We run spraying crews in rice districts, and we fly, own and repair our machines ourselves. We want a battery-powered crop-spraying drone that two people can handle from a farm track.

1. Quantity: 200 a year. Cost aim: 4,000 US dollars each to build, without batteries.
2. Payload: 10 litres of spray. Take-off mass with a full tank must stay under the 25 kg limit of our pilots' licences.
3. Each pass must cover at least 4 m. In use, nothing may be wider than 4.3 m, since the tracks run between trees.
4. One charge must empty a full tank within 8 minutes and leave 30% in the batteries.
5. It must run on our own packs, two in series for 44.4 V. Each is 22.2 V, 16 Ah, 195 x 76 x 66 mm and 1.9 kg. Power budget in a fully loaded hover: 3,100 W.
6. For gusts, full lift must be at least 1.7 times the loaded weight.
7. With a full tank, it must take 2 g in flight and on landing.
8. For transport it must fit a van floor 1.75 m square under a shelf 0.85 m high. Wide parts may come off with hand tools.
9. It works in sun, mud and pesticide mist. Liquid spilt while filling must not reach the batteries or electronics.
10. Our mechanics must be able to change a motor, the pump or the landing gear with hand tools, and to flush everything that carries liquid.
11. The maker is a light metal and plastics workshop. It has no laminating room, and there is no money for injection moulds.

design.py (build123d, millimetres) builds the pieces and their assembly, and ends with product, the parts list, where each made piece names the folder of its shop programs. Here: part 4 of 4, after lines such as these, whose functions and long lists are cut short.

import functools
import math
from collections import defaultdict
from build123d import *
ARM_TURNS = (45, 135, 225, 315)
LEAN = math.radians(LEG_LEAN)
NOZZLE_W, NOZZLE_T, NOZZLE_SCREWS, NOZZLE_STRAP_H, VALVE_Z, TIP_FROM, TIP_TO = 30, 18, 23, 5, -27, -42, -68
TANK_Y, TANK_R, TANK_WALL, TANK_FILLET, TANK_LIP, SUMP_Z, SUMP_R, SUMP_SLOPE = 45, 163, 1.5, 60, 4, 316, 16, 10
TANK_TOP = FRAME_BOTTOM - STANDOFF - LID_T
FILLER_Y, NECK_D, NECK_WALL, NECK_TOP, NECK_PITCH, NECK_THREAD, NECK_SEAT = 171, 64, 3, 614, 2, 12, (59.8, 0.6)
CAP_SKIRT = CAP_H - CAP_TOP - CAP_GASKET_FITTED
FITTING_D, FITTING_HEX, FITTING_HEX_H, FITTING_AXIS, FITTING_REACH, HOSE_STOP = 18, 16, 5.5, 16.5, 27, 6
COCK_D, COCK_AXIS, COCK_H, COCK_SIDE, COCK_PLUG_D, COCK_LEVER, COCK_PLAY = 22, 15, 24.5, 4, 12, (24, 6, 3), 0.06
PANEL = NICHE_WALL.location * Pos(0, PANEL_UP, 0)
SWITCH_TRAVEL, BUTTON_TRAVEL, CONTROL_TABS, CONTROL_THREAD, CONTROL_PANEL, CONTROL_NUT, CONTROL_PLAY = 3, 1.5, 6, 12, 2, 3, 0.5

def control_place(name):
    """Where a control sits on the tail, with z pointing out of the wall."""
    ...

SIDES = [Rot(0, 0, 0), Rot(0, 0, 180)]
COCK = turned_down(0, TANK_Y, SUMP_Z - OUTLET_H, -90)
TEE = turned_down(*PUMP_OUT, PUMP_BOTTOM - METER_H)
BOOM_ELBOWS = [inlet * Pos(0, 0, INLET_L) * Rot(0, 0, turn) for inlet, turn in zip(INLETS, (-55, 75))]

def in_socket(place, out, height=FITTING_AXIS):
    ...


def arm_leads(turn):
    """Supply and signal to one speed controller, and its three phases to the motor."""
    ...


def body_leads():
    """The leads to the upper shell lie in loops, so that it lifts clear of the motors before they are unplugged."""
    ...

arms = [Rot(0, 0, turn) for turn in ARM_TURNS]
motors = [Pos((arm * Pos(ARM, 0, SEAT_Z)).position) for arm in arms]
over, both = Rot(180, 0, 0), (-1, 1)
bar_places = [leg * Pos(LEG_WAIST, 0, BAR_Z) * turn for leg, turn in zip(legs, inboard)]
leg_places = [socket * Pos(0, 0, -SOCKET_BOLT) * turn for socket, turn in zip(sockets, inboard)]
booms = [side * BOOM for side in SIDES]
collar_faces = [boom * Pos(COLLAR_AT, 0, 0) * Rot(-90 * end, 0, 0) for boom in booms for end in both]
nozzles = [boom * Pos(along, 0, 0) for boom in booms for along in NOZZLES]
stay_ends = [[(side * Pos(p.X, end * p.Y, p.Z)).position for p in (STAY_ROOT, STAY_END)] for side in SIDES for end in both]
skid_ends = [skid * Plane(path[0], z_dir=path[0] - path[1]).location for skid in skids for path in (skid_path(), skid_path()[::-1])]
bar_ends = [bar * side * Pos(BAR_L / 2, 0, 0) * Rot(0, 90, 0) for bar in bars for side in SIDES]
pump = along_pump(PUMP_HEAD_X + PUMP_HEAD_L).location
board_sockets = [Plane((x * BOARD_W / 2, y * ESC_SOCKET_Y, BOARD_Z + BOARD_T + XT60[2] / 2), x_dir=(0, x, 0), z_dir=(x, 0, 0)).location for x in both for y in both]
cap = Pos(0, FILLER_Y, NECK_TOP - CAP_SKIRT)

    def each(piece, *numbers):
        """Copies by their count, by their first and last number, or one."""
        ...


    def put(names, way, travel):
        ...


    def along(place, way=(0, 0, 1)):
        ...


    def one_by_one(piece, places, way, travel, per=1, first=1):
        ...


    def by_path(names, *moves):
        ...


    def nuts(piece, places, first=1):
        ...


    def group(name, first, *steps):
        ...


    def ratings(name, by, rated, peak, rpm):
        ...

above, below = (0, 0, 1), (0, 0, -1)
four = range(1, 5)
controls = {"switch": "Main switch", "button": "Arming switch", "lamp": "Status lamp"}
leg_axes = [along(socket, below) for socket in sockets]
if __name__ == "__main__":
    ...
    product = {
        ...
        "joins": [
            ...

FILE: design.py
            *[[f"{plug}-{k}", f"{tube}-{(k + 1) // 2}", "press"] for plug, tube in (("End plug", "Skid"), ("Cross bar plug", "Cross bar")) for k in range(1, 5)],
            *[[f"Leg-{k}", f"Skid-{(k + 1) // 2}", "weld"] for k in four],  # bent soft and welded, then aged as one frame and painted
            *[join for k in (1, 2) for join in ([f"Boom post-{k}", f"Skid-{k}", "weld"], [f"Boom-{k}", f"Boom cap-{k}", "clamp"], [f"Boom-{k}", f"Stay collar-{k}", "clamp"],
                                                [f"Boom inlet-{k}", f"Boom-{k}", "glue"], [f"Boom end-{k}", f"Boom-{k}", "glue"])],
            *[[f"{end} stay eye-{k}", f"Stay-{k}", "glue"] for k in four for end in ("Inner", "Outer")],
            *[[f"Nozzle {half}-{k}", f"Boom-{(k + 2) // 3}", "clamp"] for k in range(1, 7) for half in ("body", "strap")],
            *[[f"{piece}-1", "Tank lid-1", "weld"] for piece in ("Tank tub", "Upper baffle", "Lower baffle", "Filler neck")], ["Tank outlet-1", "Tank tub-1", "weld"],  # the flange over its whole width, inside the bolts too
            ["Filler basket-1", "Filler neck-1", "rests"], ["Cap gasket-1", "Filler cap-1", "snap"], ["Vent valve-1", "Filler cap-1", "snap"],
            # The hoses and the strainer's stem are held by their fittings' toothed collets and sealed by O-rings
            *[[f"{hose_name} hose-1", end, "press"] for hose_name, *ends in (("Suction", "Cock body-1", "Line strainer-1"), ("Right", "Tee body-1", "Elbow body-1"), ("Left", "Tee body-1", "Elbow body-2")) for end in ends],
            ["Line strainer-1", "Strainer fitting-1", "press"],
            *[[f"Hose tie-{k}", held, "tie"] for k in four for held in (("Right hose-1", "Leg-1") if k < 3 else ("Left hose-1", "Leg-4"))],
            *[[pad, "Battery tray-1", "glue"] for pad in ("Battery pad-1", *each("Battery cheek", 2))],
            *[[band, held, "tie"] for band in each("Battery strap", 2) for held in ("Battery tray-1", *each("Battery", 2))],  # drawn through a buckle and closed by hook and loop
            # The plugs hold by their sprung contacts and are pulled by hand
            *[[f"Battery plug-{k}", f"Battery socket-{k}", "press"] for k in (1, 2)],
            *[join for k in four for join in ([f"Board socket-{k}", "Power board-1", "solder"], [f"Board plug-{k}", f"Board socket-{k}", "press"])],
            ["Controller pad-1", "Controller deck-1", "glue"], ["Flight controller-1", "Controller pad-1", "glue"], ["Radio-1", "Upper plate-1", "glue"], ["Board shield-1", "Lower plate-1", "glue"],  # double-sided tape
            ["Mast-1", "Mast foot-1", "glue"], ["Mast head-1", "Mast-1", "glue"], ["Satellite receiver-1", "Mast head-1", "glue"],
        ],
        "joints": [
            *[{"name": f"rotor {k}", "type": "hinge", "on": "frame", "moves": f"rotor {k}", "at": list(place.position), "axis": [0, 0, 1 if k % 2 else -1]} for k, place in zip(four, motors)],
            {"name": "pump", "type": "hinge", "on": "frame", "moves": "pump shaft", "at": list(pump.position), "axis": [1, 0, 0]},
            {"name": "cap", "type": "screw", "on": "frame", "moves": "cap", "at": list(cap.position), "axis": [0, 0, 1], "pitch": NECK_PITCH, "range": [0, round(360 * CAP_SKIRT / NECK_PITCH)],
             "comes_out": True, "holds_by": ["Cap gasket-1", "Filler neck-1"]},
            # 0: to the pump, 90: shut, 180: to the drain. Its seals hold the plug
            {"name": "cock", "type": "hinge", "on": "frame", "moves": "cock lever", "at": list(COCK.position), "axis": list(below), "range": [0, 180], "holds_by": ["Cock plug-1", "Cock body-1"]},
            # The main button latches; the arming button is returned by its own spring
            *[{"name": body, "type": "slide", "on": "frame", "moves": body, "at": list(control_place(name).position), "axis": list(along(control_place(name), below)), "range": [0, travel],
               "holds_by": [f"{controls[name]} button-1", f"{controls[name]}-1"]} for name, body, travel in (("switch", "main button", SWITCH_TRAVEL), ("button", "arming button", BUTTON_TRAVEL))],
        ],
        "stops": [{"joint": "cock", "at": end, "between": ["Cock plug-1", "Cock body-1"]} for end in (0, 180)],
        # A rotor gives 120 N at 4800 rpm and 3.7 N m, so the four lift twice the loaded weight; a loaded hover takes 3400 rpm and 1.9 N m
        "drives": [*[ratings(f"rotor {k}", [f"Motor core-{k}", f"Magnet ring-{k}"], 3, 5, 4800) for k in four], ratings("pump", ["Pump motor-1", "Pump rotor-1"], 0.07, 0.15, 3000)],
        "tools": [{"on": "Tank tub-1", "at": [0, TANK_Y, round((SUMP_Z + TANK_TOP) / 2)], "payload_kg": 10}],  # 10 litres; the six tips pass 1.45 litres a minute at 2.5 bar
        "balances": True,  # it flies
        # 44.4 V: 73 A in a loaded hover, 140 A at the rated torque, 195 A at full thrust and 250 A at the peak torque, the last two for seconds.
        #   Two packs in series, through the 180 A sockets, a covered 150 A fuse and 16 mm2 silicone leads to the varnished power board.
        #   The main switch works six MOSFETs in the board's minus line, with a soft start: off, it cuts the rotors, the pump and all else.
        #   Each motor, 63 A at its peak: an 80 A speed controller on an XT60 plug and 12 AWG leads, and a signal lead from the flight controller.
        #   Its three phases have bullet plugs under the seat and are drawn unbroken
        #   The pump, 1.4 A at its peak: its own driver, behind a 2.5 A fuse, on a 3 A plug that also brings the flight controller's pulses.
        #   The voltage gauge: behind a 0.25 A fuse.
        # 5 V, 1.5 A: a step-down converter behind a 2 A fuse of its own. It feeds the flight controller, and through that the radio, satellite receiver, flow meter, lamp and arming switch.
        #   The leads of the flow meter and the satellite receiver have three and four cores and the signal leads two; each is drawn as one, without its keyed plug
        #   The leads to the shells and the pump part at keyed plugs behind the plates, and are drawn unbroken
        # The arming button frees the rotors, which start from the radio once everyone is 20 m outside the fence. The motors have no brakes or encoders; their controllers sense the back EMF.
        "cables": [cable for turn in ARM_TURNS for cable in arm_leads(turn)] + body_leads(),
        "order": [
            {"put": ["Lower plate-1"]}, put(each("Clinch nut", 4), above, 10), put(each("Board standoff", 4), below, 12),
            put(["Fuse holder-1"], above, 10), put(each("Fuse holder screw", 2), below, 10), put(["Main fuse-1"], above, 15), put(each("Fuse lug", 2), above, 15), put(each("Fuse nut", 2), above, 15),
            put(["Fuse cover-1"], above, 25), put(["Board shield-1"], above, 12),
            group("board", ["Power board-1"], put(each("Board socket", 4), above, 15)),
            put(["@board"], above, 20), put(each("Deck post", 4), above, 20),
            *one_by_one("Board plug", board_sockets, above, 12),
            put(["Controller deck-1"], above, 10), put(each("Deck screw", 4), above, 10), put(["Controller pad-1"], above, 10), put(["Flight controller-1"], above, 20),
            put(each("Leg socket", 4), below, 20), put(each("Socket screw", 8), above, 12),
            put(each("Plate post", 6), above, 45), put(each("Plate post screw", 6), below, 12),
            put(each("Tank post", 2), above, 45), put(each("Tank spacer", 4), below, 12), put(each("Belly post", 2), below, 10), put(each("Belly screw", 2), above, 12),
            put(each("Tube clamp", 8), above, 25), put(each("Key screw", 4), below, 14), put(each("Arm tube", 4), above, 35), put(each("Tube clamp", 9, 16), above, 25),
            group("upper plate", ["Upper plate-1"], put(each("Hatch post stud", 2), below, 20),
                  put(each("Battery socket", 2), above, 20), put(each("Battery socket screw", 4), below, 14), put(each("Battery socket nut", 4), above, 14),
                  put(each("Shell post", 4), above, 20), put(each("Shell screw", 4), below, 12), put(["Radio-1"], above, 15)),
            put(["@upper plate"], above, 30), put(each("Clamp bolt", 8), below, 55), put(each("Clamp nut", 8), above, 12), put(each("Clamp bolt", 9, 16), above, 55), put(each("Plate post screw", 7, 8), above, 12),
            put(each("Tank post screw", 2), above, 12),
            *[step for k in range(1, 9) for step in (group(f"riser {k}", [f"Seat riser-{k}"], put([f"Riser dowel-{k}"], below, 25)), put([f"@riser {k}"], above, 25))],
            put(each("Tube clamp", 17, 24), below, 25), put(each("Riser screw", 16), below, 35), put(each("Keel spacer", 4), below, 12),
            *[step for k, arm in zip(four, arms) for step in (
                group(f"seat {k}", [f"Motor seat-{k}"], put([f"Speed controller-{k}"], below, 25), put(each("Speed controller screw", 2 * k - 1, 2 * k), above, 14),
                      put(each("Speed controller nut", 2 * k - 1, 2 * k), below, 20), put([f"Crown spacer-{k}"], above, 10), put([f"Lead bush-{k}"], below, 25)),
                put([f"@seat {k}"], above, 30), *one_by_one("Seat screw", [arm * over, arm], (0, 1, 0), 12, 2, 4 * k - 3))],
            *[put([*(f"{piece}-{k}" for piece in ("Motor base", "Motor core", "Motor winding", "Motor shaft", "Motor bell", "Magnet ring")), *each("Motor bearing", 2 * k - 1, 2 * k)], above, 20) for k in four],
            put(each("Motor screw", 16), below, 12),
            {"put": each("Arm tie", 4), "in_place": "tied"},
            group("tray", ["Battery tray-1"], put(["Battery pad-1"], above, 20), put(each("Battery cheek", 2), above, 20)),
            put(each("Tray spacer", 4) + each("Hatch post spacer", 2), above, 20), put(["@tray"], above, 80), put(each("Tray screw", 4), above, 20), put(["Rear hatch post-1", "Front hatch post-1"], above, 20),
            group("tank lid", ["Tank lid-1"], put(["Upper baffle-1"], below, 20), put(["Lower baffle-1"], below, 120), put(["Filler neck-1"], above, 10)),
            group("tank", ["Tank tub-1"], put(["Tank outlet-1"], below, 15), put(["@tank lid"], above, 120)),
            put(["@tank"], below, 160), put(each("Tank washer", 4), below, 10), put(each("Tank screw", 4), below, 20),
            group("lower shell", ["Lower shell-1"], *[step for name, piece in controls.items() for step in (
                put([f"{piece}-1", f"{piece} {'lens' if name == 'lamp' else 'button'}-1"], along(control_place(name)), 40), put([f"{piece} nut-1"], along(control_place(name), below), 40))],
                  put(each("Side seam lip", 2) + each("End seam lip", 2), above, 20)),
            put(["@lower shell"], below, 220), put(each("Keel washer", 4) + each("Belly washer", 2), below, 20), put(each("Keel screw", 4) + each("Belly screw", 3, 4), below, 25),

            group("upper shell", ["Upper shell-1"], put(["Tail panel-1"], along(PANEL), 20), put(["Voltage gauge-1"], along(PANEL), 20), put(each("Gauge screw", 2), along(PANEL, below), 12),
                  put(["Antenna-1"], along(PANEL), 20), put(["Antenna nut-1"], along(PANEL, below), 12), put(["Hatch gasket-1"], above, 30), put(each("Motor rim", 4) + each("Inlet rim", 4), above, 20), {"put": ["Neck seal-1"], "in_place": "threaded"},
                  put(["Bevel washer-1"], above, 30), put(["Mast foot-1"], above, 30), put(["Bevel washer-2"], below, 70), put(["Mast pillar-1"], below, 70),
                  put(["Mast-1"], above, 25), put(["Mast head-1"], above, 15), put(["Satellite receiver-1"], above, 15)),
            put(["@upper shell"], above, 110), put(each("Shell screw", 5, 8), above, 12), put(each("Crown washer", 4), above, 10), put(each("Crown screw", 4), above, 20),
            *[step for k, boom in zip((1, 2), booms) for step in (
                group(f"leg frame {k}", [f"Skid-{k}"], put(each("Leg", 2 * k - 1, 2 * k), along(SIDES[k - 1], (-math.sin(LEAN), 0, math.cos(LEAN))), 30), put([f"Boom post-{k}"], along(boom), 20)),
                put([f"@leg frame {k}"], leg_axes[2 * k - 1], 60))],
            *one_by_one("Tube saddle", bar_places, below, 100), put(["Cross bar-1"], (0, -1, 0), 100), put(["Cross bar-2"], (0, 1, 0), 100),
            *one_by_one("Saddle washer", bar_places, below, 15), *one_by_one("Cross bar bolt", bar_places, below, 65), *nuts("Saddle washer", bar_places, 5), *nuts("Cross bar nut", bar_places),
            *one_by_one("End plug", skid_ends, above, 15), *one_by_one("Cross bar plug", bar_ends, above, 15),
            *[group(f"stay {k}", [f"Stay-{k}"], put([f"Inner stay eye-{k}"], root - end, 25), put([f"Outer stay eye-{k}"], end - root, 25)) for k, (root, end) in zip(four, stay_ends)],
            *[step for k, boom in zip((1, 2), booms) for step in (
                group(f"boom {k}", [f"Boom-{k}"], put([f"Stay collar-{k}"], along(boom, (1, 0, 0)), 330), put([f"Pinch screw-{k}"], along(boom, (0, -1, 0)), 30),
                      put([f"Boom inlet-{k}"], along(boom, (-1, 0, 0)), 20), put([f"Boom end-{k}"], along(boom, (1, 0, 0)), 20), put([f"Boom plug-{k}"], along(boom, (1, 0, 0)), 12),
                      *[put([f"Nozzle body-{n}", f"Nozzle tip-{n}"], along(boom, below), 15) for n in range(3 * k - 2, 3 * k + 1)],
                      put(each("Nozzle strap", 3 * k - 2, 3 * k), along(boom), 15), put(each("Nozzle screw", 6 * k - 5, 6 * k), along(boom), 15)),
                by_path([f"@boom {k}"], along(boom, (0, 0, 20)), along(boom, (900, 0, 0))), put([f"Boom cap-{k}"], along(boom), 15), put(each("Boom cap screw", 2 * k - 1, 2 * k), along(boom), 25))],
            *[put([f"@stay {k}"], below, 25) for k in four],
            *one_by_one("Stay screw", collar_faces, above, 15), *one_by_one("Leg bolt", leg_places, below, 45), *nuts("Leg nut", leg_places),
            group("pump", ["Pump head-1", "Pump motor-1", "Pump rotor-1"], put(["Strainer fitting-1"], below, 15), put(["Flow meter-1"], below, 15), put(["Tee stud-1", "Tee body-1"], below, 15),
                  put(["Pump bracket-1"], (0, -1, 0), 60), put(each("Pump screw", 4), (0, -1, 0), 12)),
            put(["@pump"], below, 150), put(each("Bracket screw", 2), below, 150), put(["Line strainer-1"], below, 40), put(["Cock stud-1", "Cock body-1", "Cock plug-1"], below, 15),
            *[put([f"Elbow stud-{k}", f"Elbow body-{k}"], along(place), 15) for k, place in enumerate(BOOM_ELBOWS, 1)],
            {"put": ["Suction hose-1", "Right hose-1", "Left hose-1"], "in_place": "threaded"}, {"put": each("Hose tie", 4), "in_place": "tied"},
            put(each("Battery", 2), above, 100), {"put": each("Battery strap", 2), "in_place": "tied"}, put(each("Battery plug", 2), above, 20),
            put(["Hatch-1"], above, 50), put(each("Hatch screw seal", 2), above, 15), put(each("Hatch screw", 2), above, 15),
            put(["Filler basket-1"], above, 70), group("cap", ["Filler cap-1"], put(["Cap gasket-1"], below, 20), put(["Vent valve-1"], above, 15)), put(["@cap"], above, 20),
            put(each("Anticlockwise propeller", 2) + each("Clockwise propeller", 2), above, 20), put(each("Propeller washer", 4), above, 10), put(each("Propeller screw", 16), above, 20),
        ],
        "show": [
            {"move": {"main button": SWITCH_TRAVEL}, "seconds": 0.5}, {"move": {"arming button": BUTTON_TRAVEL}, "light": True, "seconds": 0.4},
            {"move": {"arming button": 0, **{f"rotor {k}": 360 for k in four}}, "seconds": 1.1},
            {"move": {"pump": 2880, **{f"rotor {k}": 3240 for k in four}}, "seconds": 4, "steady": True},
        ],
        "spec": {
            "grams": 13000,
            "volts": 44.4, "watts": 3100,
            # Full thrust of one rotor, the full tank at 2 g, and the pump's highest pressure
            "loads": [{"on": "Motor seat-1", "newtons": 120, "way": list(above), "at": list(motors[0].position)}, {"on": "Tank tub-1", "newtons": 200, "way": list(below)}, {"in": "Boom-1", "bar": 4.8}],
            "flows": [{"of": "water", "bar": 2.5, "in": list(in_socket(TEE, 0, FITTING_HEX_H)), "out": list((nozzle * Pos(0, 0, TIP_TO + 6)).position), "bore": 3} for nozzle in nozzles[2::3]]
            + [{"of": "water", "bar": 0.02, "in": list(in_socket(COCK, 0, 0)), "out": list(in_socket(COCK, side * FITTING_REACH, COCK_AXIS)), "open": {"cock": turn}, "shut": {"cock": 90}, "bore": 6}
               for side, turn in ((1, 0), (-1, 180))],
        },
    }
